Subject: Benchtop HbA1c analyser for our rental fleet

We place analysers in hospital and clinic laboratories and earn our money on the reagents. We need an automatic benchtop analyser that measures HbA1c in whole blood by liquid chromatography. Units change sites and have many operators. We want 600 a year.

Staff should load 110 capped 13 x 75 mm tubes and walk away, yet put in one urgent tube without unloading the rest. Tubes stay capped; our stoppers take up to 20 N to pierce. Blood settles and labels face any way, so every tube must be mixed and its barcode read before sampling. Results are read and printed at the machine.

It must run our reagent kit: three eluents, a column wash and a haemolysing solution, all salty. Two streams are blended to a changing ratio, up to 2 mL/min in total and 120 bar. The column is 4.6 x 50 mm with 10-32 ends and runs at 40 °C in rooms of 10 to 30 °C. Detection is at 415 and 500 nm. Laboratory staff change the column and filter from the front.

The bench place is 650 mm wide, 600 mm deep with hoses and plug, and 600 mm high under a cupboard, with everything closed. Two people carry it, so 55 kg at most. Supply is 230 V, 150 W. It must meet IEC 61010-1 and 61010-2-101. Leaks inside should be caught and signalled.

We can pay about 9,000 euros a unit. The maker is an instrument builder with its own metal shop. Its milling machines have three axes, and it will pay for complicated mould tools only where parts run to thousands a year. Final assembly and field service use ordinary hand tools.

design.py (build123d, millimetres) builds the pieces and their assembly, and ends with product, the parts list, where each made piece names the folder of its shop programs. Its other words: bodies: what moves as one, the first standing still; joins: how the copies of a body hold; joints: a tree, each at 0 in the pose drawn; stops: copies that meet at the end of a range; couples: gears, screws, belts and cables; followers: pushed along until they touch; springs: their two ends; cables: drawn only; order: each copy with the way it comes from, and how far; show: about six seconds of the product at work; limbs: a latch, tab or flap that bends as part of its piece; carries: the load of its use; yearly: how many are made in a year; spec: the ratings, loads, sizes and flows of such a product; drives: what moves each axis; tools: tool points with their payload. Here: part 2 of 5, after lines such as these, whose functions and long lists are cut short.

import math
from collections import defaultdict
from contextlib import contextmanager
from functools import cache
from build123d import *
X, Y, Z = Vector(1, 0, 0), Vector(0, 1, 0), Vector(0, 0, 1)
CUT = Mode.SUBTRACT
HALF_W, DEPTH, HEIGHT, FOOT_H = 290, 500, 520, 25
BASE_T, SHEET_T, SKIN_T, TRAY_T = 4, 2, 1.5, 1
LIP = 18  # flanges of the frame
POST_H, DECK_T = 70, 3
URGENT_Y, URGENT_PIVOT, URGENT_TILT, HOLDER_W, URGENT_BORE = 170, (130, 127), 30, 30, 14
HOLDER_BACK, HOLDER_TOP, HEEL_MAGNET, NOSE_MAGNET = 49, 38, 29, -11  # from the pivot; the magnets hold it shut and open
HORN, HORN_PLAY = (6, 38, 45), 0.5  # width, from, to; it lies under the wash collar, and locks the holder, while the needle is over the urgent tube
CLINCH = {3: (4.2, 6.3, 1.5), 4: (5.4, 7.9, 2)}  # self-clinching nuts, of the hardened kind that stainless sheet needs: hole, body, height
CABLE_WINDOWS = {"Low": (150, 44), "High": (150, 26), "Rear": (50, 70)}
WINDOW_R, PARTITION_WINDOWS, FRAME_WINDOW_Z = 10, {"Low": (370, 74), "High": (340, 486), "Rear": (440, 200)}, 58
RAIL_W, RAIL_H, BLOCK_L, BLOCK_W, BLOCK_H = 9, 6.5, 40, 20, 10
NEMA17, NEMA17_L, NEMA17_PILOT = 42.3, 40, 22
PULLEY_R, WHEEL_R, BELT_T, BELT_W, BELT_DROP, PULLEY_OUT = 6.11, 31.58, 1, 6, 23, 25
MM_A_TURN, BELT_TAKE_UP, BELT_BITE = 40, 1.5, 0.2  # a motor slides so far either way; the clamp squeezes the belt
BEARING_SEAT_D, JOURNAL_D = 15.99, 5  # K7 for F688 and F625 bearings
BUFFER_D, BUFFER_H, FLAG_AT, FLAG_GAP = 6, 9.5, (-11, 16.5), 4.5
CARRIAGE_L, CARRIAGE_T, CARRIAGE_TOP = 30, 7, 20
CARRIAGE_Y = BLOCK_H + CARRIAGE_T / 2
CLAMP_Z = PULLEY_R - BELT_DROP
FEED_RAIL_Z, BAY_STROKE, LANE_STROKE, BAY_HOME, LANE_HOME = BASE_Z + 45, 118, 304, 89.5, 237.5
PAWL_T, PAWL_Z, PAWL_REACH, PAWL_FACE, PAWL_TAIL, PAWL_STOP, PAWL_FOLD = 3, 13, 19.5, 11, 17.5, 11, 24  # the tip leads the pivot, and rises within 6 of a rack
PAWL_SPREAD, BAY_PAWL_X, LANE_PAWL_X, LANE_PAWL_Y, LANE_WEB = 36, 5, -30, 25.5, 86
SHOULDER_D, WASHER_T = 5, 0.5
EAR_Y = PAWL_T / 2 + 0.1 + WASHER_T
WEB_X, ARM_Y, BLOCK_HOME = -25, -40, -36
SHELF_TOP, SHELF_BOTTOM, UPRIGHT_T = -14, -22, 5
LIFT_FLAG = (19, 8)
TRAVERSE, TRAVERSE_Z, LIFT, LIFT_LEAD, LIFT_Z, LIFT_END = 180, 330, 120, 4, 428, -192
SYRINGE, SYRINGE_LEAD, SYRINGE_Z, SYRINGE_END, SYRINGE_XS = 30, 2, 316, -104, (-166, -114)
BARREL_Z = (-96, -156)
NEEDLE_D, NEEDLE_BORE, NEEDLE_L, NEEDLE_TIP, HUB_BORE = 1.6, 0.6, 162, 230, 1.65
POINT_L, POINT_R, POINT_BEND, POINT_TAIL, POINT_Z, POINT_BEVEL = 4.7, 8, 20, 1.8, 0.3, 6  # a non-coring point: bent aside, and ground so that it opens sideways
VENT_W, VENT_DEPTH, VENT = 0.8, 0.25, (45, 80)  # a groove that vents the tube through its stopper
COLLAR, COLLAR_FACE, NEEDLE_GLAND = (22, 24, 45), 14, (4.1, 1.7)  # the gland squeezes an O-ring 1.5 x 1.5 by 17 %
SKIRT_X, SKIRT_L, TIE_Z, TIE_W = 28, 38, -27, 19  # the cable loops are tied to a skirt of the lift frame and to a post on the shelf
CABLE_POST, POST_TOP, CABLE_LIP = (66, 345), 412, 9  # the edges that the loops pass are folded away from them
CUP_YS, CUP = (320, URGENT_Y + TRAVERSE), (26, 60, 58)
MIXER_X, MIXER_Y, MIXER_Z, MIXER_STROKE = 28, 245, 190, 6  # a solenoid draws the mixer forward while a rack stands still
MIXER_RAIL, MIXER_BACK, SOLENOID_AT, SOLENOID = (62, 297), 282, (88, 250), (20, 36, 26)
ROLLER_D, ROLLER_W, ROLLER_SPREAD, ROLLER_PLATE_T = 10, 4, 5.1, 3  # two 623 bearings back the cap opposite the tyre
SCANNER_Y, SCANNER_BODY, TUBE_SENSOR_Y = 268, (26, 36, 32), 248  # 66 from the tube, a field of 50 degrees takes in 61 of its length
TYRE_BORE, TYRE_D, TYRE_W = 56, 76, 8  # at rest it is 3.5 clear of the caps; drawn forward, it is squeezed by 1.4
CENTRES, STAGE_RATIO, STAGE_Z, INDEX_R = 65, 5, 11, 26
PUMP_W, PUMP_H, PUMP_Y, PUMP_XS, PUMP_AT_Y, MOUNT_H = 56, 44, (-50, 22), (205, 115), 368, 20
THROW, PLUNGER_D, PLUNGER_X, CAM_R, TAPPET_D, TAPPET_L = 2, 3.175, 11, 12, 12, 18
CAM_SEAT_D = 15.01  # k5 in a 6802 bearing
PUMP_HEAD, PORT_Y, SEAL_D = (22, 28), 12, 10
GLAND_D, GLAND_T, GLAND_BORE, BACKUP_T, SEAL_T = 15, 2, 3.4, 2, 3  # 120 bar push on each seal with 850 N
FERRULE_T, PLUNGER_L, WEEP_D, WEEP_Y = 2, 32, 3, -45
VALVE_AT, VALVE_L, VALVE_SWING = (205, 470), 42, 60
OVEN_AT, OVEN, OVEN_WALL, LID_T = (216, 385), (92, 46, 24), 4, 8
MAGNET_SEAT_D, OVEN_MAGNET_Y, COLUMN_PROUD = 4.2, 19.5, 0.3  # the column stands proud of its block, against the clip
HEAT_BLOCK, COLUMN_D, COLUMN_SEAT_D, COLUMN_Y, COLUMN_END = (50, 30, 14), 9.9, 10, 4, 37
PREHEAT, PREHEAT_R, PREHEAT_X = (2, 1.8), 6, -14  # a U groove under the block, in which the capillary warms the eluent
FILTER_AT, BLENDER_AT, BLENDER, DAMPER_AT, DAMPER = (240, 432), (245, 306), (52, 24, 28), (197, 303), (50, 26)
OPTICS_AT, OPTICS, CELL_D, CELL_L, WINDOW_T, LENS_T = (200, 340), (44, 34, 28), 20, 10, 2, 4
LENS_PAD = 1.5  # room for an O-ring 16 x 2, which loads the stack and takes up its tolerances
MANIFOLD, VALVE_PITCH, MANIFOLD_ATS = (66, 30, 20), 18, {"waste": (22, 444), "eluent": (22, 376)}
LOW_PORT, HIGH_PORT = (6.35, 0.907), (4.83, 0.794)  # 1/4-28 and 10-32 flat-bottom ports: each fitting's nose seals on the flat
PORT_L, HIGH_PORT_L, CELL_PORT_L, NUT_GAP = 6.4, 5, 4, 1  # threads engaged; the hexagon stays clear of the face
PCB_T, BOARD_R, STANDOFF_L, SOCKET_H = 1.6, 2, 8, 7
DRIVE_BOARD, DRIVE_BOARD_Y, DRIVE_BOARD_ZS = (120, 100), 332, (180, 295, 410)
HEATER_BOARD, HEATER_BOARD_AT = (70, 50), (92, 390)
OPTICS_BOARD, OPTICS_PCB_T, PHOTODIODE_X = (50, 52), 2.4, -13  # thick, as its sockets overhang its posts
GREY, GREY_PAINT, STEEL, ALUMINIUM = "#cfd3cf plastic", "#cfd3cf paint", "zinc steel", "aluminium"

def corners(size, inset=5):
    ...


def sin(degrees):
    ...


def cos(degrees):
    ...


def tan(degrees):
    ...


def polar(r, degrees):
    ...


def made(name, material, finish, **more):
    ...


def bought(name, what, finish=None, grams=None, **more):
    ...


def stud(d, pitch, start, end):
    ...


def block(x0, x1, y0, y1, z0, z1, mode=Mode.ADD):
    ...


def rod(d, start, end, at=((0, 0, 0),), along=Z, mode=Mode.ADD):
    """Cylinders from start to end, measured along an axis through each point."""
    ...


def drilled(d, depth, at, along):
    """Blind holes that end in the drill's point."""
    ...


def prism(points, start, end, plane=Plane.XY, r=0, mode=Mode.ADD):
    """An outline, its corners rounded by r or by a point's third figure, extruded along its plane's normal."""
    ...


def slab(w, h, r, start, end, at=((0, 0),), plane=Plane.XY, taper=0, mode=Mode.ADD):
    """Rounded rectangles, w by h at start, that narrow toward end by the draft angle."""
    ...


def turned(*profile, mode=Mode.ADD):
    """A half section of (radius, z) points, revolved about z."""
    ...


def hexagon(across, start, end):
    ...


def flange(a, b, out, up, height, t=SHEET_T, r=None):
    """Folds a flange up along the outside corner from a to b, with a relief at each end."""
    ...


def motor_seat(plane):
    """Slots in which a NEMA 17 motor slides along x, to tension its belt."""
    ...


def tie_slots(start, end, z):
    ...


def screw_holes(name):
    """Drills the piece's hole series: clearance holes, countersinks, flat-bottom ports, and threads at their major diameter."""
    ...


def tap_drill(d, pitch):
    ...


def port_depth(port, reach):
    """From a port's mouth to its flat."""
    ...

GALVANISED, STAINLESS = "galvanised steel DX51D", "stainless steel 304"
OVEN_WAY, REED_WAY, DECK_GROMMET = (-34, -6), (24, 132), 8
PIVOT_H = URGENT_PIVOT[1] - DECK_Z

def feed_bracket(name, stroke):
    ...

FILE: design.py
@made("Lane bracket", GALVANISED, STEEL)
def make_lane_bracket():
    return feed_bracket("Lane bracket", LANE_STROKE)


@made("Belt carriage", "aluminium 6061-T6", ALUMINIUM)
def make_belt_carriage():
    with BuildPart() as carriage:
        back, face, under, jaw = BLOCK_H, BLOCK_H + CARRIAGE_T, -BLOCK_W / 2 - 2, CLAMP_Z + BELT_T - BELT_BITE
        prism([(face, CLAMP_Z), (face, CARRIAGE_TOP), (back, CARRIAGE_TOP), (back, under), (2, under), (2, jaw), (back - 1, jaw), (back - 1, CLAMP_Z)],
              -CARRIAGE_L / 2, CARRIAGE_L / 2, Plane.YZ)
        rod(3, back, face, [(FLAG_AT[0], 0, FLAG_AT[1])], Y, CUT)
        screw_holes("Belt carriage")
    return carriage.part


@made("Belt clamp", GALVANISED, STEEL)
def make_belt_clamp():
    with BuildPart() as clamp:
        slab(20, 15, 1.5, -SHEET_T, 0, [(0, 9.5)])
        screw_holes("Belt clamp")
    return clamp.part


PUSHER_TOP = CARRIAGE_TOP + SHEET_T
EAR_H = PUSHER_TOP - PAWL_Z + PAWL_STOP + 5


@made("Bay pusher", GALVANISED, STEEL)
def make_bay_pusher():
    with BuildPart() as pusher:
        half, start, end = PAWL_SPREAD - EAR_Y, 0.5, 17
        block(start, end, CARRIAGE_Y - half, CARRIAGE_Y + half, CARRIAGE_TOP, PUSHER_TOP)
        for s in (-1, 1):
            flange((start, CARRIAGE_Y + s * half, PUSHER_TOP), (end, CARRIAGE_Y + s * half, PUSHER_TOP), Y * s, -Z, EAR_H)
        screw_holes("Bay pusher")
    return pusher.part


@made("Lane pusher", GALVANISED, STEEL)
def make_lane_pusher():
    with BuildPart() as pusher:
        start, end, out = LANE_PAWL_X - 8, 17, LANE_PAWL_Y - EAR_Y
        block(start, end, BLOCK_H - 0.2, out, CARRIAGE_TOP, PUSHER_TOP)
        flange((start, out, PUSHER_TOP), (LANE_PAWL_X + 8, out, PUSHER_TOP), Y, -Z, EAR_H)
        screw_holes("Lane pusher")
    return pusher.part


@made("Pawl", STAINLESS, "stainless steel")
def make_pawl():
    with BuildPart() as pawl:  # its tail weighs it up against a screw's head, and its spur meets that head when it is folded
        clear = math.degrees(math.asin(2.75 / PAWL_STOP))
        tail, spur = 270 - clear, 270 + clear + PAWL_FOLD
        prism([(PAWL_FACE, PAWL_REACH, 0.6), (PAWL_FACE - 1.7, PAWL_REACH, 1), (4, 14.5, 3), (0, 5.5, 3), (*polar(PAWL_TAIL, 163), 1.5), (*polar(PAWL_TAIL + 1, 190), 12), (*polar(PAWL_TAIL + 1, 226), 12),
               (*polar(PAWL_TAIL, tail), 1.5), (*polar(6.5, tail), 1), (*polar(6.5, spur), 1), (*polar(13, spur), 1), (*polar(13, spur + 14), 1), (6, 0, 2), (PAWL_FACE, 13, 3)], -PAWL_T / 2, PAWL_T / 2)
        Hole(SHOULDER_D / 2 + 0.1)
    return pawl.part


# ---------------------------------------------------------------- screw axes and needle

def slide_frame(end, reach=22):
    """A web for the rail, with the motor's flange at z = 0 and the bearing's flange at the end."""
    back = WEB_X - SHEET_T
    prism([(-22, 0), (22, 0), (22, -8), (27, -8), (27, -46), (14, -60), (14, end), (-14, end), (-14, end + 8), (-25, end + 12), (-25, -14), (-22, -10)], back, WEB_X, Plane.YZ)
    flange((back, -22, 0), (back, 22, 0), Z, X, reach - back)
    flange((back, -14, end), (back, 14, end), -Z, X, 14 - back)
    rod(NEMA17_PILOT + 0.3, -SHEET_T, 0, mode=CUT)
    rod(BEARING_SEAT_D, end, end + SHEET_T, mode=CUT)


@made("Lift frame", GALVANISED, STEEL)
def make_lift_frame():
    with BuildPart() as lift:
        slide_frame(LIFT_END, SKIRT_X)
        flange((SKIRT_X, -22, 0), (SKIRT_X, 22, 0), X, -Z, SKIRT_L)
        flange((SKIRT_X, -22, -SKIRT_L), (SKIRT_X, TIE_W / 2 + 1, -SKIRT_L), -Z, -X, CABLE_LIP)  # it ends short of the home switch, whose screws a driver must reach
        tie_slots(SKIRT_X - SHEET_T, SKIRT_X, TIE_Z)
        prism([(-12, -13), (-12, ARM_Y - 13, 4), (12, ARM_Y - 13, 4), (12, -13)], LIFT_END, LIFT_END + SHEET_T)
        slab(2.6, 20, 1.2, LIFT_END, LIFT_END + SHEET_T, [(0, ARM_Y - 8.5)], mode=CUT)
        screw_holes("Lift frame")
    return lift.part


@made("Syringe frame", GALVANISED, STEEL)
def make_syringe_frame():
    with BuildPart() as syringe:
        slide_frame(SYRINGE_END)
        flange((WEB_X - SHEET_T, -25, -18), (WEB_X - SHEET_T, -25, SYRINGE_END + 16), -Y, X, LIP)
        screw_holes("Syringe frame")
    return syringe.part


@made("Screw carriage", "aluminium 6061-T6", ALUMINIUM)
def make_screw_carriage():
    with BuildPart() as carriage:
        back, rear = WEB_X + BLOCK_H, LIFT_FLAG[0] + 4
        prism([(back, -12), (-6, -12, 5.5), (-6, ARM_Y - 7, 2), (6, ARM_Y - 7, 2), (6, -17, 6), (11, -9, 3), (11, 12, 3), (back + UPRIGHT_T, 12, 5.5), (back + UPRIGHT_T, rear), (back, rear)],
              SHELF_BOTTOM, SHELF_TOP)
        block(back, back + UPRIGHT_T, -12, rear, SHELF_TOP, 12)
        rod(10.5, SHELF_BOTTOM, SHELF_TOP, mode=CUT)
        rod(6, SHELF_BOTTOM, SHELF_TOP, [(0, ARM_Y)], mode=CUT)
        rod(3, back, back + UPRIGHT_T, [(0, *LIFT_FLAG)], X, CUT)
        screw_holes("Screw carriage")
    return carriage.part


@made("Needle", "stainless steel 316", "polished stainless steel")
def make_needle():
    with BuildPart() as needle:
        with BuildLine(Plane.XZ) as path:
            shank = Line((NEEDLE_L, 0), (POINT_L, 0))
            bend = JernArc(shank @ 1, shank % 1, POINT_R, -POINT_BEND)
            Line(bend @ 1, bend @ 1 + bend % 1 * POINT_TAIL)
        with BuildSketch(Plane.YZ.offset(NEEDLE_L)):
            Circle(NEEDLE_D / 2)
            Circle(NEEDLE_BORE / 2, mode=CUT)
        sweep(path=path.wire())
        prism([(-1, POINT_Z - tan(POINT_BEVEL)), (20, POINT_Z + 20 * tan(POINT_BEVEL)), (20, 4), (-1, 4)], -2, 2, Plane.XZ, mode=CUT)
        block(*VENT, -VENT_W / 2, VENT_W / 2, NEEDLE_D / 2 - VENT_DEPTH, NEEDLE_D, CUT)
    return needle.part


@made("Needle hub", "stainless steel 316", "stainless steel")
def make_needle_hub():
    with BuildPart() as hub:
        turned((0, -3), (4.2, -3), (4.5, -2.7), (4.5, 0), (2.98, 0), (2.98, 7.5), (2.5, 8), (0, 8))
        Hole(HUB_BORE / 2)
    return hub.part


COLLAR_PORTS = (-10, -22)


@made("Wash collar", "acetal (POM)", "#c9b78f plastic")
def make_wash_collar():
    with BuildPart() as collar:
        slab(COLLAR[0], COLLAR[1], 3, -COLLAR[2], 0, [(COLLAR[0] / 2 - COLLAR_FACE, 0)])
        rod(2.5, -COLLAR[2], 0, mode=CUT)
        drilled(5, 16, [(0, 0, -COLLAR[2])], Z)
        rod(NEEDLE_GLAND[0], -NEEDLE_GLAND[1], 0, mode=CUT)
        rod(1.5, 0, COLLAR_FACE, [(0, 0, z) for z in COLLAR_PORTS], -X, CUT)
        screw_holes("Wash collar")
    return collar.part


@made("Dilution cup", "acrylic", "clear")
def make_dilution_cup():
    with BuildPart() as cup:  # the cup in front, the wash well behind
        wells = [(0, s * (CUP_YS[1] - CUP_YS[0]) / 2, CUP[2]) for s in (-1, 1)]
        slab(CUP[0], CUP[1], 4, 0, CUP[2])
        drilled(12, 40, wells, -Z)
        rod(2, -CUP[2], 0, wells, mode=CUT)
        screw_holes("Dilution cup")
    return cup.part


@made("Mixer wheel", "aluminium 6061-T6", ALUMINIUM)
def make_mixer_wheel():
    with BuildPart() as wheel:
        root, half = TYRE_BORE / 2, TYRE_W / 2
        turned((2.5, -12), (7.5, -12), (8, -11.5), (8, -half - 1), (root + 2, -half - 1), (root + 2, -half), (root, -half), (root, half), (root + 2, half), (root + 2, half + 1), (2.5, half + 1))
        screw_holes("Mixer wheel")
    return wheel.part


def opened(y, z):
    """Where a point of the open urgent holder lies when it is shut."""
    return y * cos(URGENT_TILT) + z * sin(URGENT_TILT), z * cos(URGENT_TILT) - y * sin(URGENT_TILT)


HOLDER_FLOOR, HOLDER_SEAT_D, HOLDER_SEAT_L = SHEET_T - PIVOT_H, 6.2, 3  # seats for magnets 6 x 3
REED_MAGNET, REED_OFFSET = (32, -16), 6  # the magnet faces one blade of the reed switch, behind its contact
CATCH_MAGNETS = [(Vector(0, HEEL_MAGNET, HOLDER_FLOOR), Z), (Vector(0, *opened(NOSE_MAGNET, HOLDER_FLOOR)), Vector(0, *opened(0, 1)))]


@made("Urgent holder", "ABS", "white plastic")
def make_urgent_holder():
    with BuildPart() as holder:  # about its pivot; its heel lies on the bracket when it is shut, its nose on the bracket when it is open
        tube, floor, back, half = URGENT_Y - URGENT_PIVOT[0], HOLDER_FLOOR, HOLDER_BACK, HOLDER_W / 2
        prism([opened(NOSE_MAGNET - 6, floor), opened(NOSE_MAGNET + 6, floor), (-5, -19), (16, -19, 6), (23, floor), (back - 3, floor), (back, floor + 7), (back, HOLDER_TOP),
               (tube - 9, HOLDER_TOP), (tube - 9, 11, 6), (3, 6), (-7, 3)], -half, half, Plane.YZ)
        lock = LIFT_Z + LIFT_END - COLLAR[2] - HORN_PLAY - URGENT_PIVOT[1]
        prism([(tube - 9, HOLDER_TOP), (back, HOLDER_TOP), (HORN[2], lock), (HORN[1], lock)], -half, HORN[0] - half, Plane.YZ)
        drilled(URGENT_BORE, 56, [(0, tube, HOLDER_TOP)], -Z)
        for at, along in CATCH_MAGNETS:
            drilled(HOLDER_SEAT_D, HOLDER_SEAT_L, [at], along)
        rod(HOLDER_SEAT_D, half - HOLDER_SEAT_L, half, [(0, *REED_MAGNET)], X, CUT)
        rod(4, -HOLDER_W / 2, HOLDER_W / 2, along=X, mode=CUT)
        screw_holes("Urgent holder")
    return holder.part


# ---------------------------------------------------------------- pumps and fluid path

@made("Motor plate", GALVANISED, STEEL)
def make_motor_plate():
    with BuildPart() as plate:
        prism([(-24, -21), (CENTRES + 22, -21), (CENTRES + 22, 22), (24, 22), (14, INDEX_R + 7), (-14, INDEX_R + 7), (-24, 22)], -SHEET_T, 0, r=3)
        rod(22.3, -SHEET_T, 0, mode=CUT)
        motor_seat(Plane(origin=(CENTRES, 0, 0)))
        screw_holes("Motor plate")
    return plate.part


PLUNGERS = [(-PLUNGER_X, 0, 0), (PLUNGER_X, 0, 0)]


@made("Pump body", "aluminium 6061-T6", ALUMINIUM)
def make_pump_body():
    with BuildPart() as body:
        half = PUMP_W / 2
        block(-half, half, *PUMP_Y, -PUMP_H / 2, PUMP_H / 2)
        slab(40, 31, 6.5, -PUMP_H / 2, PUMP_H / 2, mode=CUT)
        rod(BEARING_SEAT_D, -half, half, along=X, mode=CUT)
        rod(GLAND_D, PUMP_Y[0], PUMP_Y[0] + GLAND_T, PLUNGERS, Y, CUT)
        rod(TAPPET_D, PUMP_Y[0], 0, PLUNGERS, Y, CUT)
        rod(WEEP_D, -PUMP_H / 2, 0, [(x, WEEP_Y) for x, _, _ in PLUNGERS], mode=CUT)  # what passes a seal drips into the tray
        screw_holes("Pump body")
    return body.part


@made("Pump head", "stainless steel 316", "stainless steel")
def make_pump_head():
    with BuildPart() as head:  # its origin lies in the face that meets the body
        block(-PUMP_W / 2, PUMP_W / 2, -PUMP_HEAD[0], 0, -PUMP_HEAD[1] / 2, PUMP_HEAD[1] / 2)
        rod(SEAL_D, -GLAND_T - BACKUP_T - SEAL_T, 0, PLUNGERS, Y, CUT)
        drilled(3.5, 17, PLUNGERS, -Y)
        rod(1.5, -PUMP_HEAD[1] / 2, PUMP_HEAD[1] / 2, [(x, -PORT_Y, 0) for x, _, _ in PLUNGERS], mode=CUT)
        screw_holes("Pump head")
    return head.part


SHAFT_END, SHAFT_FLAT, SHAFT_CENTRE = PUMP_W / 2 + SHEET_T + STAGE_Z + 9, 3.5, 2
SHAFT_FLATS = [(-1, -9, -2), (1, 2, 9), (-1, PUMP_W / 2 + 4, PUMP_W / 2 + 11)]  # side, from, to


@made("Cam shaft", "stainless steel 303", "stainless steel")
def make_cam_shaft():
    with BuildPart() as shaft:
        start = -PUMP_W / 2 - 1
        turned((0, start - 2.5), (4.9, start - 2.5), (5.25, start - 2.1), (5.25, start), (4, start), (4, SHAFT_END - 0.5), (3.5, SHAFT_END), (0, SHAFT_END))
        for side, low, high in SHAFT_FLATS:
            block(-5, 5, side * SHAFT_FLAT, side * 5, low, high, CUT)
    return shaft.part


@made("Eccentric", "stainless steel 303", "stainless steel")
def make_eccentric():
    with BuildPart() as eccentric:  # carries a 6802 bearing
        turned((0, -8.5), (8.4, -8.5), (8.75, -8.1), (8.75, -2.5), (CAM_SEAT_D / 2, -2.5), (CAM_SEAT_D / 2, 2.1), (7.1, 2.5), (0, 2.5))
        rod(8, -8.5, 2.5, [(0, -THROW)], mode=CUT)
        screw_holes("Eccentric")
    return eccentric.part


@made("Tappet", "phosphor bronze", "bronze")
def make_tappet():
    with BuildPart() as tappet:
        r = TAPPET_D / 2 - 0.025
        turned((0, 0), (r - 0.4, 0), (r, 0.4), (r, TAPPET_L - 0.4), (r - 0.4, TAPPET_L), (0, TAPPET_L))
    return tappet.part


@made("Seal gland", "stainless steel 316", "stainless steel")
def make_seal_gland():
    with BuildPart() as gland:  # its flange lies in the body and takes the seal's thrust; its spigot centres the head
        flange_r, spigot_r = GLAND_D / 2 - 0.025, SEAL_D / 2 - 0.025
        turned((0, 0), (flange_r, 0), (flange_r, GLAND_T), (spigot_r, GLAND_T), (spigot_r, 2 * GLAND_T - 0.3), (spigot_r - 0.3, 2 * GLAND_T), (0, 2 * GLAND_T))
        Hole(GLAND_BORE / 2)
    return gland.part


SPRING_D, SPRING_WIRE, SPRING_L, SPRING_FREE = 10, 1, -PUMP_Y[0] - CAM_R - TAPPET_L - FERRULE_T - GLAND_T, 27


@made("Plunger spring", STAINLESS, "stainless steel")
def make_plunger_spring():
    with BuildPart() as spring:
        rod(SPRING_D, 0, SPRING_L)
        Hole(SPRING_D / 2 - SPRING_WIRE)
    return spring.part


BLENDER_INLETS = (-14.5, -5.5, 5.5, 14.5)


@made("Gradient block", "stainless steel 316", "stainless steel")
def make_gradient_block():
    with BuildPart() as blender:  # the two pumps' flows meet in the middle of its gallery, and leave there; z = 0 lies on the panel
        w, h, d = BLENDER
        block(-w / 2, w / 2, -h / 2, h / 2, 0, d)
        rod(2, -w / 2, w / 2, [(0, 0, d / 2)], X, CUT)
        rod(1.5, 0, h / 2, [(x, 0, d / 2) for x in BLENDER_INLETS], Y, CUT)
        rod(1.5, -h / 2, 0, [(0, 0, d / 2)], Y, CUT)
        rod(1.5, 0, d, mode=CUT)
        screw_holes("Gradient block")
    return blender.part


@made("Manifold", "acrylic", "clear")
def make_manifold():
    with BuildPart() as manifold:  # each valve joins its own port to the common gallery
        w, d, h = MANIFOLD
        block(-w / 2, w / 2, -d / 2, d / 2, 0, h)
        rod(2.5, -w / 2, w / 2, [(0, 3, 7)], X, CUT)
        for x in (-VALVE_PITCH, 0, VALVE_PITCH):
            rod(1.5, 7, h, [(x, 3)], mode=CUT)
            drilled(1.5, h - 7, [(x, -3, h)], -Z)
            drilled(2, d / 2 - 2.5, [(x, -d / 2, 7)], Y)
        screw_holes("Manifold")
    return manifold.part


PREHEAT_YS = (COLUMN_Y, COLUMN_Y - 2 * PREHEAT_R)


@made("Oven case", "PC", "black plastic")
def make_oven_case():
    with BuildPart() as case:
        w, h, d = OVEN
        slab(w, h, 4, 0, d)
        slab(w - 2 * OVEN_WALL, HEAT_BLOCK[1] + 2, 3.5, OVEN_WALL, d, mode=CUT)
        slab(12, 7, 0, d - 14, d, [(2 - w / 2, COLUMN_Y)], mode=CUT)
        slab(12, 7, 0, OVEN_WALL, d, [(w / 2 - 2, y) for y in PREHEAT_YS], mode=CUT)
        rod(10, 0, OVEN_WALL, [OVEN_WAY], mode=CUT)
        rod(MAGNET_SEAT_D, d - 2, d, [(0, OVEN_MAGNET_Y)], mode=CUT)
        screw_holes("Oven case")
    return case.part


@made("Oven lid", "PC", "black plastic")
def make_oven_lid():
    with BuildPart() as lid:
        slab(OVEN[0], OVEN[1], 4, 0, LID_T)
        rod(MAGNET_SEAT_D, 0, 2, [(0, OVEN_MAGNET_Y)], mode=CUT)
        screw_holes("Oven lid")
    return lid.part


HEATER_AT, PROBE_AT, COLUMN_Z = (-9, 6), (-4.2, 11.2), HEAT_BLOCK[2] + COLUMN_PROUD - COLUMN_D / 2


@made("Oven block", "aluminium 6061-T6", ALUMINIUM)
def make_oven_block():
    with BuildPart() as heat:
        w, h, d = HEAT_BLOCK
        block(-w / 2, w / 2, -h / 2, h / 2, 0, d)
        seat = COLUMN_Z + (COLUMN_SEAT_D - COLUMN_D) / 2
        rod(COLUMN_SEAT_D, -w / 2, w / 2, [(0, COLUMN_Y, seat)], X, CUT)
        block(-w / 2, w / 2, COLUMN_Y - COLUMN_SEAT_D / 2, COLUMN_Y + COLUMN_SEAT_D / 2, seat, d, CUT)
        with BuildSketch(), Locations((PREHEAT_X + w / 2, sum(PREHEAT_YS) / 2)):
            SlotCenterToCenter(w, 2 * PREHEAT_R + PREHEAT[0])
            SlotCenterToCenter(w, 2 * PREHEAT_R - PREHEAT[0], mode=CUT)
        extrude(amount=PREHEAT[1], mode=CUT)
        drilled(6.1, 32, [(-w / 2, *HEATER_AT)], X)
        drilled(3.1, 12, [(-w / 2, *PROBE_AT)], X)
        screw_holes("Oven block")
    return heat.part


STACK = CELL_L + 2 * (WINDOW_T + LENS_T)
CELL_X = OPTICS[0] / 2 - LENS_PAD - STACK / 2
CELL_BORE, CELL_FEED_D, CELL_FEED_Y, CELL_SLOT = 1, 0.8, 2.1, 0.5
CELL_GROOVE = (7, 11, 1.2)  # for an O-ring 7 x 1.5: inside, outside, depth


@made("Optical block", "aluminium 6061-T6", "black anodised aluminium")
def make_optical_block():
    with BuildPart() as optics:  # the light runs along x
        w, h, d = OPTICS
        block(-w / 2, w / 2, -h / 2, h / 2, -d / 2, d / 2)
        rod(CELL_D, CELL_X - STACK / 2, w / 2, along=X, mode=CUT)
        rod(5.1, -w / 2, 0, along=X, mode=CUT)
        rod(6, -h / 2, h / 2, [(CELL_X, 0, 0)], Y, CUT)
        screw_holes("Optical block")
    return optics.part


@made("Flow cell", "stainless steel 316", "stainless steel")
def make_flow_cell():
    with BuildPart() as cell:  # a Z cell: the flow enters at one window and leaves at the other, and sweeps the light path of 8 uL
        r, half = CELL_D / 2 - 0.03, CELL_L / 2
        turned((0, -half), (r - 0.4, -half), (r, 0.4 - half), (r, half - 0.4), (r - 0.4, half), (0, half))
        Hole(CELL_BORE / 2)
        for s in (-1, 1):
            with BuildSketch(Plane.XY.offset(s * half)):
                Circle(CELL_GROOVE[1] / 2)
                Circle(CELL_GROOVE[0] / 2, mode=CUT)
            extrude(amount=-s * CELL_GROOVE[2], mode=CUT)
            with BuildSketch(Plane.XY.offset(s * half)), Locations((0, s * CELL_FEED_Y / 2)):
                SlotCenterToCenter(CELL_FEED_Y, CELL_BORE, rotation=90)
            extrude(amount=-s * CELL_SLOT, mode=CUT)
            drilled(CELL_FEED_D, half + 0.5, [(0, s * CELL_FEED_Y, s * half)], -Z * s)
            drilled(CELL_FEED_D, r - CELL_FEED_Y, [(0, s * r, 0)], -Y * s)
        screw_holes("Flow cell")
    return cell.part


@made("Optics cap", STAINLESS, "stainless steel")
def make_optics_cap():
    with BuildPart() as cap:
        slab(OPTICS[2] - 2, OPTICS[1], 3, 0, SHEET_T)
        Hole(4)
        screw_holes("Optics cap")
    return cap.part


def bare_board(name, size, t=PCB_T):
    with BuildPart() as board:
        slab(*size, BOARD_R, 0, t)
        rod(3.2, 0, t, BOARD_HOLES[name], mode=CUT)
    return board.part


BOARD_HOLES = {"Drive board": corners(DRIVE_BOARD), "Heater board": corners(HEATER_BOARD), "Photometer board": [(PHOTODIODE_X, -13), (PHOTODIODE_X, 13)]}


@made("Drive board", "FR4", "green")
def make_drive_board():
    return bare_board("Drive board", DRIVE_BOARD)


@made("Heater board", "FR4", "green")
def make_heater_board():
    return bare_board("Heater board", HEATER_BOARD)


@made("Photometer board", "FR4", "green")
def make_photometer_board():
    return bare_board("Photometer board", OPTICS_BOARD, OPTICS_PCB_T)



BLACK = "black plastic"

HEADS = {"ISO4762": "Cap screw", "ISO7380": "Button screw", "ISO7045": "Pan screw", "ISO10642": "Sunk screw", "ISO4026": "Set screw", "TAPPING": "Tapping screw"}
# The sizes that clamp less than their own diameter of sheet are bought with a polyamide patch on the thread; it harms no plastic, and holds again after service
PATCHED = {"ISO7380 M3x4", "ISO7380 M3x5", "ISO7380 M3x6", "ISO7380 M3x8", "ISO7380 M4x6", "ISO7380 M4x10", "ISO4762 M2x3", "ISO4762 M2.5x5", "ISO4762 M3x4", "ISO4762 M4x6", "ISO7045 M4x6"}


@cache
def make_screw(standard, d, length):
    with BuildPart() as screw:
        r, tip = d / 2, [(0, -length), (0.38 * d, -length), (d / 2, 0.12 * d - length)]
        head, high = {"ISO4762": ({2: 3.8, 2.5: 4.5, 3: 5.5, 4: 7}.get(d), d), "ISO7380": (1.9 * d, 0.55 * d), "ISO10642": (2.24 * d, 0), "ISO4026": (d, 0)}.get(standard, ({4: 8}.get(d, 5.5), 0.8 * d))
        crown = {"ISO4762": [(r, 0), (head / 2, 0), (head / 2, 0.9 * high), (0.45 * head, high)], "ISO10642": [(r, -0.62 * d), (head / 2, 0)], "ISO4026": [(r, 0)]}
        turned(*tip, *crown.get(standard, [(r, 0), (head / 2, 0), (head / 2, 0.25 * high), (0.4 * head, 0.7 * high), (0.24 * head, high)]), (0, high))
        if standard in ("ISO7045", "TAPPING"):
            block(-0.5 * d, 0.5 * d, -0.12 * d, 0.12 * d, 0.4 * high, high, CUT)
            block(-0.12 * d, 0.12 * d, -0.5 * d, 0.5 * d, 0.4 * high, high, CUT)
        else:
            with BuildSketch(Plane.XY.offset(high)):
                RegularPolygon({"ISO4762": 0.4, "ISO4026": 0.25}.get(standard, 0.32) * d, 6, major_radius=False)
            extrude(amount=-0.4 * d, mode=CUT)
    return screw.part


def sleeve(outer, inner, start, end):
    with BuildPart() as ring:
        rod(outer, start, end)
        if inner:
            rod(inner, start, end, mode=CUT)
    return ring.part


def o_ring(bore, cord):
    with BuildPart() as ring:
        Torus((bore + cord) / 2, cord / 2)
    return ring.part


def motor_case(name, side, length, shaft):
    with BuildPart() as case:
        a, b = side / 2, side / 2 - side / 10
        prism([(a, b), (b, a), (-b, a), (-a, b), (-a, -b), (-b, -a), (b, -a), (a, -b)], -length, 0)
        rod(NEMA17_PILOT, 0, 2)
        block(-8, 8, a, a + 5, 1 - length, 9 - length)  # keyed socket
        rod(shaft + 0.06, 2 - length, 2, mode=CUT)
        screw_holes(name)
    return case.part


def motor_shaft(back, length):
    with BuildPart() as shaft:
        turned((0, 2.1 - back), (2.5, 2.1 - back), (2.5, length - 0.4), (2.1, length), (0, length))
        block(-3, 3, 2, 3, 4, length, CUT)
    return shaft.part


def lead_screw(end):
    with BuildPart() as screw:  # the end bearing sits between the journal's shoulder and a clip
        r, top = JOURNAL_D / 2, 2.1 - NEMA17_L
        turned((0, top), (4, top), (4, -end - 4), (r, -end - 4), (r, 1 - end), (2, 1 - end), (2, 1.75 - end), (r, 1.75 - end), (r, 3.6 - end), (r - 0.4, 4 - end), (0, 4 - end))
    return screw.part


def lead_nut(name):
    with BuildPart() as nut:
        turned((4.03, -3.5), (11, -3.5), (11, 0), (5.1, 0), (5.1, 11.5), (4.03, 11.5))
        screw_holes(name)
    return nut.part


STEPPER = "NEMA 17 stepper motor 1.8 deg 0.4 N m 1.2 A"
MIXER_MOTOR = "NEMA 11 stepper motor 1.8 deg 0.06 N m 0.67 A"
LIFT_MOTOR = "NEMA 17 stepper motor 0.4 N m 1.2 A with Tr8x4 lead screw, its end turned to 5, and nut"
SYRINGE_MOTOR = "NEMA 17 stepper motor 0.4 N m 1.2 A with Tr8x2 lead screw, its end turned to 5, and anti-backlash nut"
GUIDE = "MGN9H miniature ball rail with block"
IDLER = "GT2 idler pulley, 20 teeth, with ball bearings"


@bought("Stepper case", STEPPER, "black paint", 275)
def make_stepper_case():
    return motor_case("Stepper case", NEMA17, NEMA17_L, 5)


@bought("Stepper rotor", STEPPER, "steel", 10)
def make_stepper_rotor():
    return motor_shaft(NEMA17_L, 24)


@bought("Mixer motor case", MIXER_MOTOR, "black paint", 103)
def make_mixer_motor_case():
    return motor_case("Mixer motor case", 28, 32, 5)


@bought("Mixer motor rotor", MIXER_MOTOR, "steel", 7)
def make_mixer_motor_rotor():
    return motor_shaft(32, 20)


@bought("Lift motor case", LIFT_MOTOR, "black paint", 265)
def make_lift_motor_case():
    return motor_case("Lift motor case", NEMA17, NEMA17_L, 8)


@bought("Lift lead screw", LIFT_MOTOR, "stainless steel", 85)
def make_lift_lead_screw():
    return lead_screw(LIFT_END)


@bought("Lift nut", LIFT_MOTOR, "brass", 14)
def make_lift_nut():
    return lead_nut("Lift nut")


@bought("Syringe motor case", SYRINGE_MOTOR, "black paint", 265)
def make_syringe_motor_case():
    return motor_case("Syringe motor case", NEMA17, NEMA17_L, 8)


@bought("Syringe lead screw", SYRINGE_MOTOR, "stainless steel", 55)
def make_syringe_lead_screw():
    return lead_screw(SYRINGE_END)


@bought("Syringe nut", SYRINGE_MOTOR, BLACK, 5)
def make_syringe_nut():
    return lead_nut("Syringe nut")


def rail_holes(stroke):
    count = (stroke + BLOCK_L - 10) // 20
    return [stroke / 2 + 20 * (i - count / 2) for i in range(count + 1)]


def rail(stroke):
    with BuildPart() as bar:
        a = RAIL_W / 2
        prism([(a, 0), (a, 3.6), (a - 0.8, 4.4), (a, 5.2), (a, RAIL_H), (-a, RAIL_H), (-a, 5.2), (0.8 - a, 4.4), (-a, 3.6), (-a, 0)], -BLOCK_L / 2, stroke + BLOCK_L / 2, Plane.YZ)
        rod(3.5, 0, RAIL_H, [(x, 0) for x in rail_holes(stroke)], mode=CUT)
        rod(6, 3, RAIL_H, [(x, 0) for x in rail_holes(stroke)], mode=CUT)
    return bar.part


@bought("Bay rail", GUIDE, "steel", 58)
def make_bay_rail():
    return rail(BAY_STROKE)


@bought("Lane rail", GUIDE, "steel", 128)
def make_lane_rail():
    return rail(LANE_STROKE)


@bought("Traverse rail", GUIDE, "steel", 84)
def make_traverse_rail():
    return rail(TRAVERSE)


@bought("Lift rail", GUIDE, "steel", 61)
def make_lift_rail():
    return rail(LIFT)


@bought("Syringe rail", GUIDE, "steel", 27)
def make_syringe_rail():
    return rail(SYRINGE)


@bought("Rail block", GUIDE, "steel", 26)
def make_rail_block():
    with BuildPart() as slider:
        a, b, c = RAIL_W / 2 + 0.03, BLOCK_W / 2, RAIL_H + 0.03
        prism([(a, 2), (b, 2), (b, BLOCK_H), (-b, BLOCK_H), (-b, 2), (-a, 2), (-a, 3.65), (0.8 - a, 4.4), (-a, 5.15), (-a, c), (a, c), (a, 5.15), (a - 0.8, 4.4), (a, 3.65)],
              -BLOCK_L / 2, BLOCK_L / 2, Plane.YZ)
        screw_holes("Rail block")
    return slider.part


@bought("Pulley", "GT2 timing pulley, 20 teeth, bore 5", ALUMINIUM, 6)
def make_pulley():
    with BuildPart() as pulley:
        turned((2.5, 0), (8, 0), (8, 1), (PULLEY_R, 1), (PULLEY_R, 8), (8, 8), (8, 16), (2.5, 16))
        screw_holes("Pulley")
    return pulley.part


@bought("Large pulley", "GT2 timing pulley, 100 teeth, bore 8, to order with a spacing collar and a hole for the flag", ALUMINIUM, 82)
def make_large_pulley():
    with BuildPart() as pulley:
        z, rim = STAGE_Z, WHEEL_R + 2
        turned((4, 1 - SHEET_T), (5.25, 1 - SHEET_T), (5.25, 0.5), (10, 0.5), (10, z - 1), (rim, z - 1), (rim, z), (WHEEL_R, z), (WHEEL_R, z + 7), (rim, z + 7), (rim, z + 8), (4, z + 8))
        rod(3, 0, z + 8, [(0, INDEX_R)], mode=CUT)
        screw_holes("Large pulley")
    return pulley.part


@bought("Idler sleeve", IDLER, "steel", 2)
def make_idler_sleeve():
    return sleeve(6, 3.1, 0, 10)


@bought("Idler wheel", IDLER, ALUMINIUM, 4)
def make_idler_wheel():
    with BuildPart() as wheel:
        turned((3.03, 1), (8, 1), (8, 2), (PULLEY_R, 2), (PULLEY_R, 9), (8, 9), (8, 9.8), (3.03, 9.8))
    return wheel.part


def belt(first, second, centres):
    with BuildPart() as loop:  # belts and pulleys are drawn without their teeth
        lean = math.degrees(math.acos((first - second) / centres))
        for grow, mode in ((BELT_T, Mode.ADD), (0, CUT)):
            (ax, ay), (bx, by) = polar(first + grow, lean), polar(second + grow, lean)
            with BuildSketch():
                with BuildLine():
                    ThreePointArc((ax, ay), (-first - grow, 0), (ax, -ay))
                    Line((ax, -ay), (centres + bx, -by))
                    ThreePointArc((centres + bx, -by), (centres + second + grow, 0), (centres + bx, by))
                    Line((centres + bx, by), (ax, ay))
                make_face()
            extrude(amount=BELT_W, mode=mode)
    return loop.part


def belt_name(stroke):
    return f"GT2 timing belt, 6 wide, {2 * (stroke + 2 * PULLEY_OUT) + MM_A_TURN} long"


@bought("Bay belt", belt_name(BAY_STROKE), "black rubber", 3, material="rubber")
def make_bay_belt():
    return belt(PULLEY_R, PULLEY_R, BAY_STROKE + 2 * PULLEY_OUT)


@bought("Lane belt", belt_name(LANE_STROKE), "black rubber", 6, material="rubber")
def make_lane_belt():
    return belt(PULLEY_R, PULLEY_R, LANE_STROKE + 2 * PULLEY_OUT)


@bought("Traverse belt", belt_name(TRAVERSE), "black rubber", 4, material="rubber")
def make_traverse_belt():
    return belt(PULLEY_R, PULLEY_R, TRAVERSE + 2 * PULLEY_OUT)


@bought("Stage belt", "GT2 timing belt, 6 wide, 260 long", "black rubber", 2, material="rubber")
def make_stage_belt():
    return belt(WHEEL_R, PULLEY_R, CENTRES)


def studded(*profile, d, length):
    with BuildPart() as part:
        turned((0, -length), (d / 2, -length), (d / 2, 0), *profile, (0, profile[-1][1]))
    return part.part


@bought("Buffer", "steel stop pin 6 x 9.5 with a polyurethane face and an M3 stud", "blackened steel", 2, threads=stud(3, 0.5, 0, -3))
def make_buffer():
    return studded((BUFFER_D / 2, 0), (BUFFER_D / 2, BUFFER_H), d=3, length=3)


@bought("Foot", "rubber foot 36 x 25 with M6 stud", "black rubber", 35, threads=stud(6, 1, 0, -10))
def make_foot():
    return studded((18, 0), (14.5, FOOT_H - 2), (12.5, FOOT_H), d=6, length=10)


def hex_nut(d, across, height):
    with BuildPart() as nut:
        hexagon(across, 0, height)
        Hole(d / 2)
    return nut.part


@bought("Foot nut", "ISO4032 M6")
def make_foot_nut():
    return hex_nut(6, 10, 5.2)


def clinch_nut(d):
    with BuildPart() as nut:
        hole, body, height = CLINCH[d]
        turned((d / 2, -0.9), (hole / 2, -0.9), (hole / 2, 0), (body / 2, 0), (body / 2, height), (d / 2, height))
    return nut.part


@bought("Small clinch nut", "CLINCH M3")
def make_small_clinch_nut():
    return clinch_nut(3)


@bought("Large clinch nut", "CLINCH M4")
def make_large_clinch_nut():
    return clinch_nut(4)


@bought("Rubber mount", "rubber anti-vibration mount 15 x 20, M4 male and female", "black rubber", 9, threads=stud(4, 0.7, 0, -7))
def make_rubber_mount():
    with BuildPart() as mount:
        add(studded((7.5, 0), (7.5, MOUNT_H), d=4, length=7))
        screw_holes("Rubber mount")
    return mount.part


def spacer(name, across, length, reach):
    with BuildPart() as post:
        hexagon(across, 0, length)
        rod(3, -reach, 0)
        screw_holes(name)
    return post.part


@bought("Deck post", "hexagon spacer M3 x 70, male and female", STEEL, 22, threads=stud(3, 0.5, 0, -5))
def make_deck_post():
    return spacer("Deck post", 7, POST_H, 5)


@bought("Board spacer", "hexagon spacer M3 x 10, male and female", "brass", 2, threads=stud(3, 0.5, 0, -8))
def make_board_spacer():
    return spacer("Board spacer", 5, 10, 8)


@bought("Standoff", "STANDOFF M3x10")
def make_standoff():
    return sleeve(4.2, 3, 0, SHEET_T + STANDOFF_L)


@bought("Pawl screw", "shoulder screw 5 x 3.2, M3, with locking patch", "stainless steel", 1, threads=stud(3, 0.5, 0, -4))
def make_pawl_screw():
    with BuildPart() as screw:
        add(studded((SHOULDER_D / 2, 0), (SHOULDER_D / 2, PAWL_T + 0.2), (4, PAWL_T + 0.2), (4, PAWL_T + 2.2), d=3, length=4))
        block(-5, 5, -0.4, 0.4, PAWL_T + 1.2, PAWL_T + 3, CUT)
    return screw.part


@bought("Pawl washer", "ISO7089 M3")
def make_pawl_washer():
    return sleeve(7, 3.2, 0, WASHER_T)


@bought("Flag pin", "ISO2338 3x12")
def make_flag_pin():
    return sleeve(3, 0, 0, 12)


@bought("Pivot pin", "grooved pin 4 x 35, ISO 8742", "stainless steel", 3.4)
def make_pivot_pin():
    with BuildPart() as pin:
        turned((0, 0), (1.7, 0), (2, 0.5), (2, 11.5), (2.04, 12), (2.04, 23), (2, 23.5), (2, 34.5), (1.7, 35), (0, 35))
    return pin.part


@bought("Home switch", "slotted optical switch 5 V, gap 5", BLACK, 2)
def make_home_switch():
    with BuildPart() as fork:
        block(-10, 10, -6, 6, 0, 2)
        block(-3, 3, -6, 6, 2, 9.5)
        block(-3, 3, -2.5, 2.5, 3, 9.5, CUT)
        screw_holes("Home switch")
    return fork.part


@bought("Bearing outer", "flanged ball bearing F688 8x16x5", "steel", 3)
def make_bearing_outer():
    with BuildPart() as ring:
        turned((5.35, -4), (8, -4), (8, 0), (9, 0), (9, 1), (5.35, 1))
    return ring.part


@bought("Bearing inner", "flanged ball bearing F688 8x16x5", "steel", 1)
def make_bearing_inner():
    return sleeve(10.6, 8, -4, 1)


SCREW_BEARING, ROLLER = "flanged ball bearing F625 5x16x5", "sealed stainless ball bearing 623 3x10x4"


@bought("Screw bearing outer", SCREW_BEARING, "steel", 3.5)
def make_screw_bearing_outer():
    with BuildPart() as ring:
        turned((4.6, -4), (8, -4), (8, 0), (9, 0), (9, 1), (4.6, 1))
    return ring.part


@bought("Screw bearing inner", SCREW_BEARING, "steel", 1.5)
def make_screw_bearing_inner():
    return sleeve(9.1, JOURNAL_D, -4, 1)


@bought("Screw clip", "DIN6799 4")
def make_screw_clip():
    with BuildPart() as clip:
        rod(9, 0, 0.7)
        Hole(2)
        prism([(0, -1.67), (2, -1.67), (5, -2.4), (5, 2.4), (2, 1.67), (0, 1.67)], 0, 0.7, mode=CUT)
    return clip.part


@bought("Roller outer", ROLLER, "steel", 1)
def make_roller_outer():
    return sleeve(ROLLER_D, 7.1, 0, ROLLER_W)


@bought("Roller inner", ROLLER, "steel", 0.6)
def make_roller_inner():
    return sleeve(7, 3.05, 0, ROLLER_W)


PULLER = "pull solenoid 24 V 8 W with return spring, stroke 6, 8 N"


@bought("Solenoid frame", PULLER, STEEL, 75)
def make_solenoid_frame():
    with BuildPart() as coil:
        w, d, h = SOLENOID
        block(-w / 2, w / 2, -d / 2, d / 2, 0, h)
        rod(8.1, -MIXER_STROKE, d / 2, [(0, 0, h / 2)], Y, CUT)
        screw_holes("Solenoid frame")
    return coil.part


@bought("Solenoid plunger", PULLER, "steel", 11)
def make_solenoid_plunger():
    with BuildPart() as core:
        rod(8, 0, MIXER_BACK - SHEET_T - SOLENOID_AT[1], [(0, 0, SOLENOID[2] / 2)], Y)
        screw_holes("Solenoid plunger")
    return core.part


EYE_BUSH = (4, 4)  # diameter, and place behind the middle


@bought("Optical sensor", "reflective optical sensor 5 V with background suppression, range 5 to 50", BLACK, 3)
def make_optical_sensor():
    with BuildPart() as eye:  # it looks along x, and its lead leaves through a bush
        slab(16, 8, 1, 0, 9.5)
        rod(4, 7.5, 8, [(0, 0, 6.5)], X, CUT)
        rod(EYE_BUSH[0], -DECK_T - 1, 0, [(-EYE_BUSH[1], 0)])
        screw_holes("Optical sensor")
    return eye.part


@bought("Cam bearing", "BEARING 6802")
def make_cam_bearing():
    return sleeve(2 * CAM_R, 15, 0, 5)


@bought("Plunger", "zirconia plunger 1/8 inch x 32 in a steel ferrule", "white", 4, material="ceramic")
def make_plunger():
    with BuildPart() as stem:  # it floats on the tappet, and finds its line in the seal
        r = PLUNGER_D / 2
        turned((0, 0), (SPRING_D / 2, 0), (SPRING_D / 2, FERRULE_T), (3.5, FERRULE_T), (3.5, FERRULE_T + 5), (r, FERRULE_T + 5), (r, PLUNGER_L), (0, PLUNGER_L))
    return stem.part


@bought("Plunger seal", "spring-energised UHMW-PE plunger seal 1/8 inch", "#e0c060 plastic", 0.2)
def make_plunger_seal():
    return sleeve(SEAL_D, PLUNGER_D, 0, SEAL_T)


@bought("Backup ring", "PEEK seal backup ring 1/8 inch", "#c9b78f plastic", 0.2)
def make_backup_ring():
    return sleeve(SEAL_D - 0.05, PLUNGER_D + 0.08, 0, BACKUP_T)


def nose(port, reach):
    """A fitting's thread, and the ferrule or seal that it presses on the port's flat."""
    rod(port[0], -reach, NUT_GAP)
    rod(tap_drill(*port) - 0.4, -port_depth(port, reach), -reach)


def fitting(port, across, length, bore=1.6, reach=PORT_L):
    with BuildPart() as nut:
        hexagon(across, NUT_GAP, length)
        nose(port, reach)
        if bore:
            rod(bore, -port_depth(port, reach), length, mode=CUT)
    return nut.part


@bought("Check valve", "ruby ball check valve cartridge 1/4-28 flat bottom, with PEEK face seal and nut for 1/16 inch tube", "stainless steel", 6, threads=stud(*LOW_PORT, 0, -PORT_L))
def make_check_valve():
    return fitting(LOW_PORT, 9, 12)


@bought("Tube nut", "flangeless fitting 1/4-28 with ferrule for 1/16 inch tube", "#c9b78f plastic", 1, threads=stud(*LOW_PORT, 0, -PORT_L))
def make_tube_nut():
    return fitting(LOW_PORT, 8, 7)


@bought("Hose nut", "flangeless fitting 1/4-28 with ferrule for 3 mm tube", "white plastic", 1, threads=stud(*LOW_PORT, 0, -PORT_L))
def make_hose_nut():
    return fitting(LOW_PORT, 8, 7, 3)


@bought("Port plug", "port plug 1/4-28 flat bottom", "#c9b78f plastic", 1, threads=stud(*LOW_PORT, 0, -PORT_L))
def make_port_plug():
    return fitting(LOW_PORT, 8, 5, 0)


@bought("Capillary nut", "flat-bottom capillary fitting 10-32 with ferrule and lock ring, 35 MPa", "stainless steel", 2, threads=stud(*HIGH_PORT, 0, -HIGH_PORT_L))
def make_capillary_nut():
    return fitting(HIGH_PORT, 6.35, 7, reach=HIGH_PORT_L)


@bought("Cell nut", "long flat-bottom capillary fitting 10-32 with ferrule, PEEK", "#c9b78f plastic", 1, threads=stud(*HIGH_PORT, 0, -CELL_PORT_L))
def make_cell_nut():
    with BuildPart() as nut:
        nose(HIGH_PORT, CELL_PORT_L)
        rod(HIGH_PORT[0], 0, 8)
        hexagon(6.35, 8, 14)
        rod(1.6, -port_depth(HIGH_PORT, CELL_PORT_L), 14, mode=CUT)
    return nut.part


@bought("High pressure plug", "stainless port plug 1/4-28 flat bottom with PEEK face seal, 35 MPa", "stainless steel", 3, threads=stud(*LOW_PORT, 0, -PORT_L))
def make_high_pressure_plug():
    return fitting(LOW_PORT, 8, 5, 0)


@bought("Static mixer", "static mixer cartridge 100 uL, 10-32 flat bottom with PEEK face seal, 35 MPa", "stainless steel", 12, threads=stud(*HIGH_PORT, 0, -HIGH_PORT_L))
def make_static_mixer():
    return fitting(HIGH_PORT, 9, 22, reach=HIGH_PORT_L)


DAMPER_PORTS = [(x, DAMPER[0] / 2 + 6, DAMPER[1] / 2) for x in (-9, 9)]


@bought("Pulse damper", "diaphragm pulse damper, 150 uL, 20 MPa, with two 10-32 fittings", "stainless steel", 330)
def make_pulse_damper():
    with BuildPart() as damper:
        rod(DAMPER[0], 0, DAMPER[1])
        rod(6, -12, 0, DAMPER_PORTS, Y)
        screw_holes("Pulse damper")
    return damper.part


@bought("Needle union", "finger-tight PEEK union for 1/16 inch tube", "#c9b78f plastic", 1)
def make_needle_union():
    return sleeve(6, NEEDLE_D - 0.04, -7, 9)


@bought("Purge valve", "purge needle valve 1/4-28 flat bottom with PEEK face seal, and a drain through its knob", BLACK, 14, threads=stud(*LOW_PORT, 0, -PORT_L))
def make_purge_valve():
    with BuildPart() as valve:
        turned((0, NUT_GAP), (5.5, NUT_GAP), (5.5, 12), (9, 12), (9, 21), (8, 22), (0, 22))
        nose(LOW_PORT, PORT_L)
    return valve.part


@bought("Pressure sensor", "pressure transducer 0 to 20 MPa, 5 V, 1/4-28 flat bottom with PEEK face seal", "stainless steel", 40, threads=stud(*LOW_PORT, 0, -PORT_L))
def make_pressure_sensor():
    with BuildPart() as sensor:
        turned((0, NUT_GAP), (8, NUT_GAP), (8, 26), (3, 28), (3, 32), (0, 32))
        hexagon(17, NUT_GAP, 7)
        nose(LOW_PORT, PORT_L)
    return sensor.part


INJECTOR = "rotary injection valve, 6 ports, 2 positions, 35 MPa"
VALVE_PORTS = [polar(9, 60 * k) for k in range(6)]


@bought("Valve stator", INJECTOR, "stainless steel", 230)
def make_valve_stator():
    with BuildPart() as stator:  # z = 0 lies on the panel's back
        slab(48, 38, 4, 0, VALVE_L)
        rod(28, -12, 0)
        rod(6, -19, -12, VALVE_PORTS)
        rod(8.06, 4, VALVE_L, mode=CUT)
        rod(12, VALVE_L - 1, VALVE_L, mode=CUT)
        screw_holes("Valve stator")
    return stator.part


@bought("Valve rotor", INJECTOR, "stainless steel", 30)
def make_valve_rotor():
    with BuildPart() as rotor:
        rod(8, 4.1, VALVE_L + STAGE_Z + 11)
        block(-5, 5, -5, -SHAFT_FLAT, VALVE_L + 3, VALVE_L + STAGE_Z + 11, CUT)
    return rotor.part


def barrel(outer, bore):
    with BuildPart() as glass:
        top, bottom = BARREL_Z
        rod(outer, bottom, top)
        rod(LOW_PORT[0], bottom - PORT_L, bottom)
        rod(bore, bottom + 4, top, mode=CUT)
        rod(1.5, bottom - PORT_L, top, mode=CUT)
    return glass.part


def plunger(bore):
    with BuildPart() as stem:
        top, tip, r = BLOCK_HOME + SHELF_TOP, BARREL_Z[1] + SYRINGE + 5, bore / 2 - 0.02
        turned((0, top), (2.98, top), (2.98, top - 8), (4.5, top - 8), (4.5, top - 11), (1.3, top - 11), (1.3, tip + 5), (r, tip + 5), (r, tip), (0, tip))
    return stem.part


SMALL_SYRINGE, LARGE_SYRINGE = "glass syringe 250 uL, stroke 30, PTFE tip", "glass syringe 2.5 mL, stroke 30, PTFE tip"


@bought("Sample barrel", SMALL_SYRINGE, "clear", 9, material="glass", threads=stud(*LOW_PORT, BARREL_Z[1], BARREL_Z[1] - PORT_L))
def make_sample_barrel():
    return barrel(9, 3.26)


@bought("Sample plunger", SMALL_SYRINGE, "stainless steel", 6)
def make_sample_plunger():
    return plunger(3.26)


@bought("Diluent barrel", LARGE_SYRINGE, "clear", 14, material="glass", threads=stud(*LOW_PORT, BARREL_Z[1], BARREL_Z[1] - PORT_L))
def make_diluent_barrel():
    return barrel(14, 10.3)


@bought("Diluent plunger", LARGE_SYRINGE, "stainless steel", 8)
def make_diluent_plunger():
    return plunger(10.3)


def syringe_head(name):
    with BuildPart() as head:  # z = 0 lies on the barrel's shoulder
        block(-12, 12, -12, 13, 0, 24)
        rod(5, 13, 21, [(-6, 0, 18), (6, 0, 18)], Y)
        screw_holes(name)
    return head.part


@bought("Syringe valve", "3-way solenoid syringe valve 24 V 2.5 W", BLACK, 45)
def make_syringe_valve():
    return syringe_head("Syringe valve")


@bought("Syringe tee", "PEEK flow-through tee for a syringe 1/4-28", "#c9b78f plastic", 18)
def make_syringe_tee():
    return syringe_head("Syringe tee")


WASH_NOZZLES = (-10, 0, 10)  # open at rest, common, shut at rest


@bought("Wash valve", "3-way solenoid valve 24 V 2.5 W, panel mount", BLACK, 45)
def make_wash_valve():
    with BuildPart() as valve:
        slab(30, 24, 2, 0, 30)
        rod(5, 30, 38, [(x, 0) for x in WASH_NOZZLES])
        screw_holes("Wash valve")
    return valve.part


RELIEF_NOZZLES = (-7, 0, 7)  # in, spill, on


@bought("Relief valve", "PEEK relief valve 4 bar on a tee, panel mount, with fittings for 1/16 inch tube", "#c9b78f plastic", 15)
def make_relief_valve():
    with BuildPart() as valve:
        slab(22, 20, 2, 0, 24)
        rod(5, 24, 32, [(x, 0) for x in RELIEF_NOZZLES])
        screw_holes("Relief valve")
    return valve.part


@bought("Solenoid valve", "2-way rocker solenoid valve 24 V 2.5 W, manifold mount", BLACK, 38)
def make_solenoid_valve():
    with BuildPart() as valve:
        block(-8, 8, -14, 14, 0, 4)
        block(-8, 8, -7, 7, 4, 36)
        rod(1.5, 0, 3, [(0, -3), (0, 3)], mode=CUT)
        screw_holes("Solenoid valve")
    return valve.part


def flanged_box(name, w, d, h, ear, t):
    """A case with a mounting ear at each end."""
    with BuildPart() as case:
        slab(w, d, 2, 0, h)
        slab(w + 2 * ear, d, 2, 0, t)
        screw_holes(name)
    return case.part


DEGASSER_PORTS = [(x, -35, z) for x in (-36, -12, 12, 36) for z in (18, 45)]  # in and out of each channel


@bought("Degasser", "four-channel vacuum degasser with pump on grommets and fittings for 3 mm tube, 24 V 6 W", "grey paint", 900)
def make_degasser():
    with BuildPart() as degasser:
        slab(100, 70, 2, 0, 62)
        rod(8, -8, 0, DEGASSER_PORTS, Y)
        screw_holes("Degasser")
    return degasser.part


@bought("Leak sensor", "conductive leak sensor 5 V", BLACK, 6)
def make_leak_sensor():
    return flanged_box("Leak sensor", 16, 14, 9, 8, 2)


@bought("Waste pump", "diaphragm liquid pump 24 V 5 W", BLACK, 190)
def make_waste_pump():
    with BuildPart() as pump:
        add(flanged_box("Waste pump", 40, 32, 34, 10, 3))
        rod(27, 34, 68)
        rod(5, 16, 24, [(-9, 0, 22), (9, 0, 22)], Y)
    return pump.part


@bought("Splitter", "PEEK Y connector with a screw hole and flangeless fittings for 1/16 inch and 3 mm tube", "#c9b78f plastic", 4)
def make_splitter():
    with BuildPart() as splitter:
        prism([(-13, -4), (13, -4), (13, 0), (4, 6), (-4, 6), (-13, 0)], 0, 9, r=1)
        rod(4, -10, -4, [(-PLUNGER_X, 0, 5), (PLUNGER_X, 0, 5)], Y)
        rod(6, 6, 12, [(0, 0, 5)], Y)
        screw_holes("Splitter")
    return splitter.part


def grommet(hole, bore, t):
    with BuildPart() as ring:
        r = hole / 2
        turned((bore / 2, -t - 1.5), (r, -t - 1.5), (r + 0.8, -t), (r, -t), (r, 0), (r + 1.5, 0), (r + 1, 1.5), (bore / 2, 1.5))
    return ring.part


@bought("Grommet", "rubber grommet 12 x 8", "black rubber", 1, material="rubber EPDM")
def make_grommet():
    return grommet(12, 8, SHEET_T)


@bought("Deck grommet", "rubber grommet 8 x 5", "black rubber", 0.5, material="rubber EPDM")
def make_deck_grommet():
    return grommet(DECK_GROMMET, 5, DECK_T)


def edge_strip(size):
    with BuildPart() as strip:
        w, h = CABLE_WINDOWS[size]
        slab(w + 6, h + 6, WINDOW_R + 3, -SHEET_T - 1, 1)
        slab(w + 8, h + 8, WINDOW_R + 4, -SHEET_T, 0, mode=CUT)
        slab(w, h, WINDOW_R, -SHEET_T, 0)
        slab(w - 2, h - 2, WINDOW_R - 1, -SHEET_T - 1, 1, mode=CUT)
    return strip.part


EDGING = "U edge strip for 2 mm sheet, cut to length"


@bought("Low edge strip", EDGING + " (371)", "black rubber", 4, material="rubber EPDM")
def make_low_edge_strip():
    return edge_strip("Low")


@bought("High edge strip", EDGING + " (335)", "black rubber", 4, material="rubber EPDM")
def make_high_edge_strip():
    return edge_strip("High")


@bought("Rear edge strip", EDGING + " (223)", "black rubber", 3, material="rubber EPDM")
def make_rear_edge_strip():
    return edge_strip("Rear")


@bought("Cable tie", "cable tie 3.6 x 100", "white plastic", 0.5, material="PA6")
def make_cable_tie():
    with BuildPart() as tie:  # z = 0 lies on the sheet's face
        block(-TIE_W / 2 - 1, TIE_W / 2 + 1, -1.8, 1.8, -SHEET_T - 1, 4.6)
        block(-TIE_W / 2, TIE_W / 2, -2, 2, -SHEET_T, 3.6, CUT)
    return tie.part


CLIP_EYE = 14


@bought("Cable clip", "self-adhesive cable clip", "white plastic", 1, material="ABS")
def make_cable_clip():
    with BuildPart() as clip:
        slab(12, 12, 1, 0, 1.5)
        block(-3.5, 3.5, -2, 2, 1.5, CLIP_EYE + 3.5)
        rod(3, -2, 2, [(0, 0, CLIP_EYE)], Y, CUT)
    return clip.part


@bought("Filter", "in-line filter, 2 um frit, 10-32, in its clip", "stainless steel", 30)
def make_filter():
    with BuildPart() as holder:
        block(-5, 5, -16, 16, 0, 2)
        block(-5, 5, -7.5, 7.5, 2, 12)
        rod(13, -10, 10, [(0, 0, 10)], X)
        rod(6, -17, 17, [(0, 0, 10)], X)
        screw_holes("Filter")
    return holder.part


@bought("Column", "cation-exchange column 4.6 x 50, 10-32 ends", "#e3c41c plastic", 30)
def make_column():
    with BuildPart() as column:
        a = HEAT_BLOCK[0] / 2 + 0.2
        turned((0, -COLUMN_END), (3, -COLUMN_END), (3, -a - 7), (6, -a - 7), (6, -a), (COLUMN_D / 2, -a), (COLUMN_D / 2, a), (6, a), (6, a + 7), (3, a + 7), (3, COLUMN_END), (0, COLUMN_END))
    return column.part


@bought("Column clip", "spring clip, stainless", "stainless steel", 0.6, flexible=True)
def make_column_clip():
    with BuildPart() as clip:
        slab(8, 22, 2, 0, 0.5, [(0, 7)])
        screw_holes("Column clip")
    return clip.part


@bought("Heater", "cartridge heater 24 V 15 W with thermal fuse 72 C", "stainless steel", 6)
def make_heater():
    return sleeve(6, 0, -1, 31)


@bought("Thermistor", "NTC thermistor probe 10k", "stainless steel", 0.5)
def make_thermistor():
    return sleeve(3, 0, -1, 11)


@bought("Photometer LED", "two-colour LED 415 and 500 nm, common anode, 5 mm, 20 mA", "clear", 1)
def make_photometer_led():
    return studded((2.9, 0), (2.9, 3), d=5, length=8)


@bought("Lens", "glass condenser lens 20 x 4", "clear", 3, material="glass")
def make_lens():
    return sleeve(CELL_D - 0.1, 0, 0, LENS_T)  # drawn flat


@bought("Window", "fused silica window 20 x 2", "clear", 1, material="glass")
def make_window():
    return sleeve(CELL_D - 0.1, 0, 0, WINDOW_T)


@bought("Cell seal", "ORING 7x1.5", material="rubber FKM")
def make_cell_seal():
    return o_ring(CELL_GROOVE[0], 1.5)


@bought("Lens pad", "ORING 16x2", material="rubber NBR")
def make_lens_pad():
    return o_ring(16, 2)


@bought("Needle seal", "ORING 1.5x1.5", material="rubber FKM")
def make_needle_seal():
    return o_ring(1.5, 1.5)


@bought("Mixer tyre", f"silicone sponge ring {TYRE_D} x {TYRE_BORE - 3} x {TYRE_W}", "black foam", 3, material="foam")
def make_mixer_tyre():
    return sleeve(TYRE_D, TYRE_BORE, -TYRE_W / 2, TYRE_W / 2)  # stretched onto the wheel


@bought("Scanner", "barcode scanner module 5 V 1 W", BLACK, 45)
def make_scanner():
    with BuildPart() as scanner:  # on its side, so that it scans along the tube
        w, d, h = SCANNER_BODY
        slab(w, d, 2, 0, h)
        block(-7, 7, -d / 2, 1 - d / 2, h - 25, h - 3, CUT)
        screw_holes("Scanner")
    return scanner.part


@bought("Printer", "thermal panel printer 57 mm, 24 V 12 W", "light grey plastic", 210)
def make_printer():
    with BuildPart() as printer:
        slab(76, 76, 4, -44, SKIN_T)
        slab(98, 60, 3, -5, 0)
        block(-30, 30, -26, -23, -6, SKIN_T, CUT)
        screw_holes("Printer")
    return printer.part
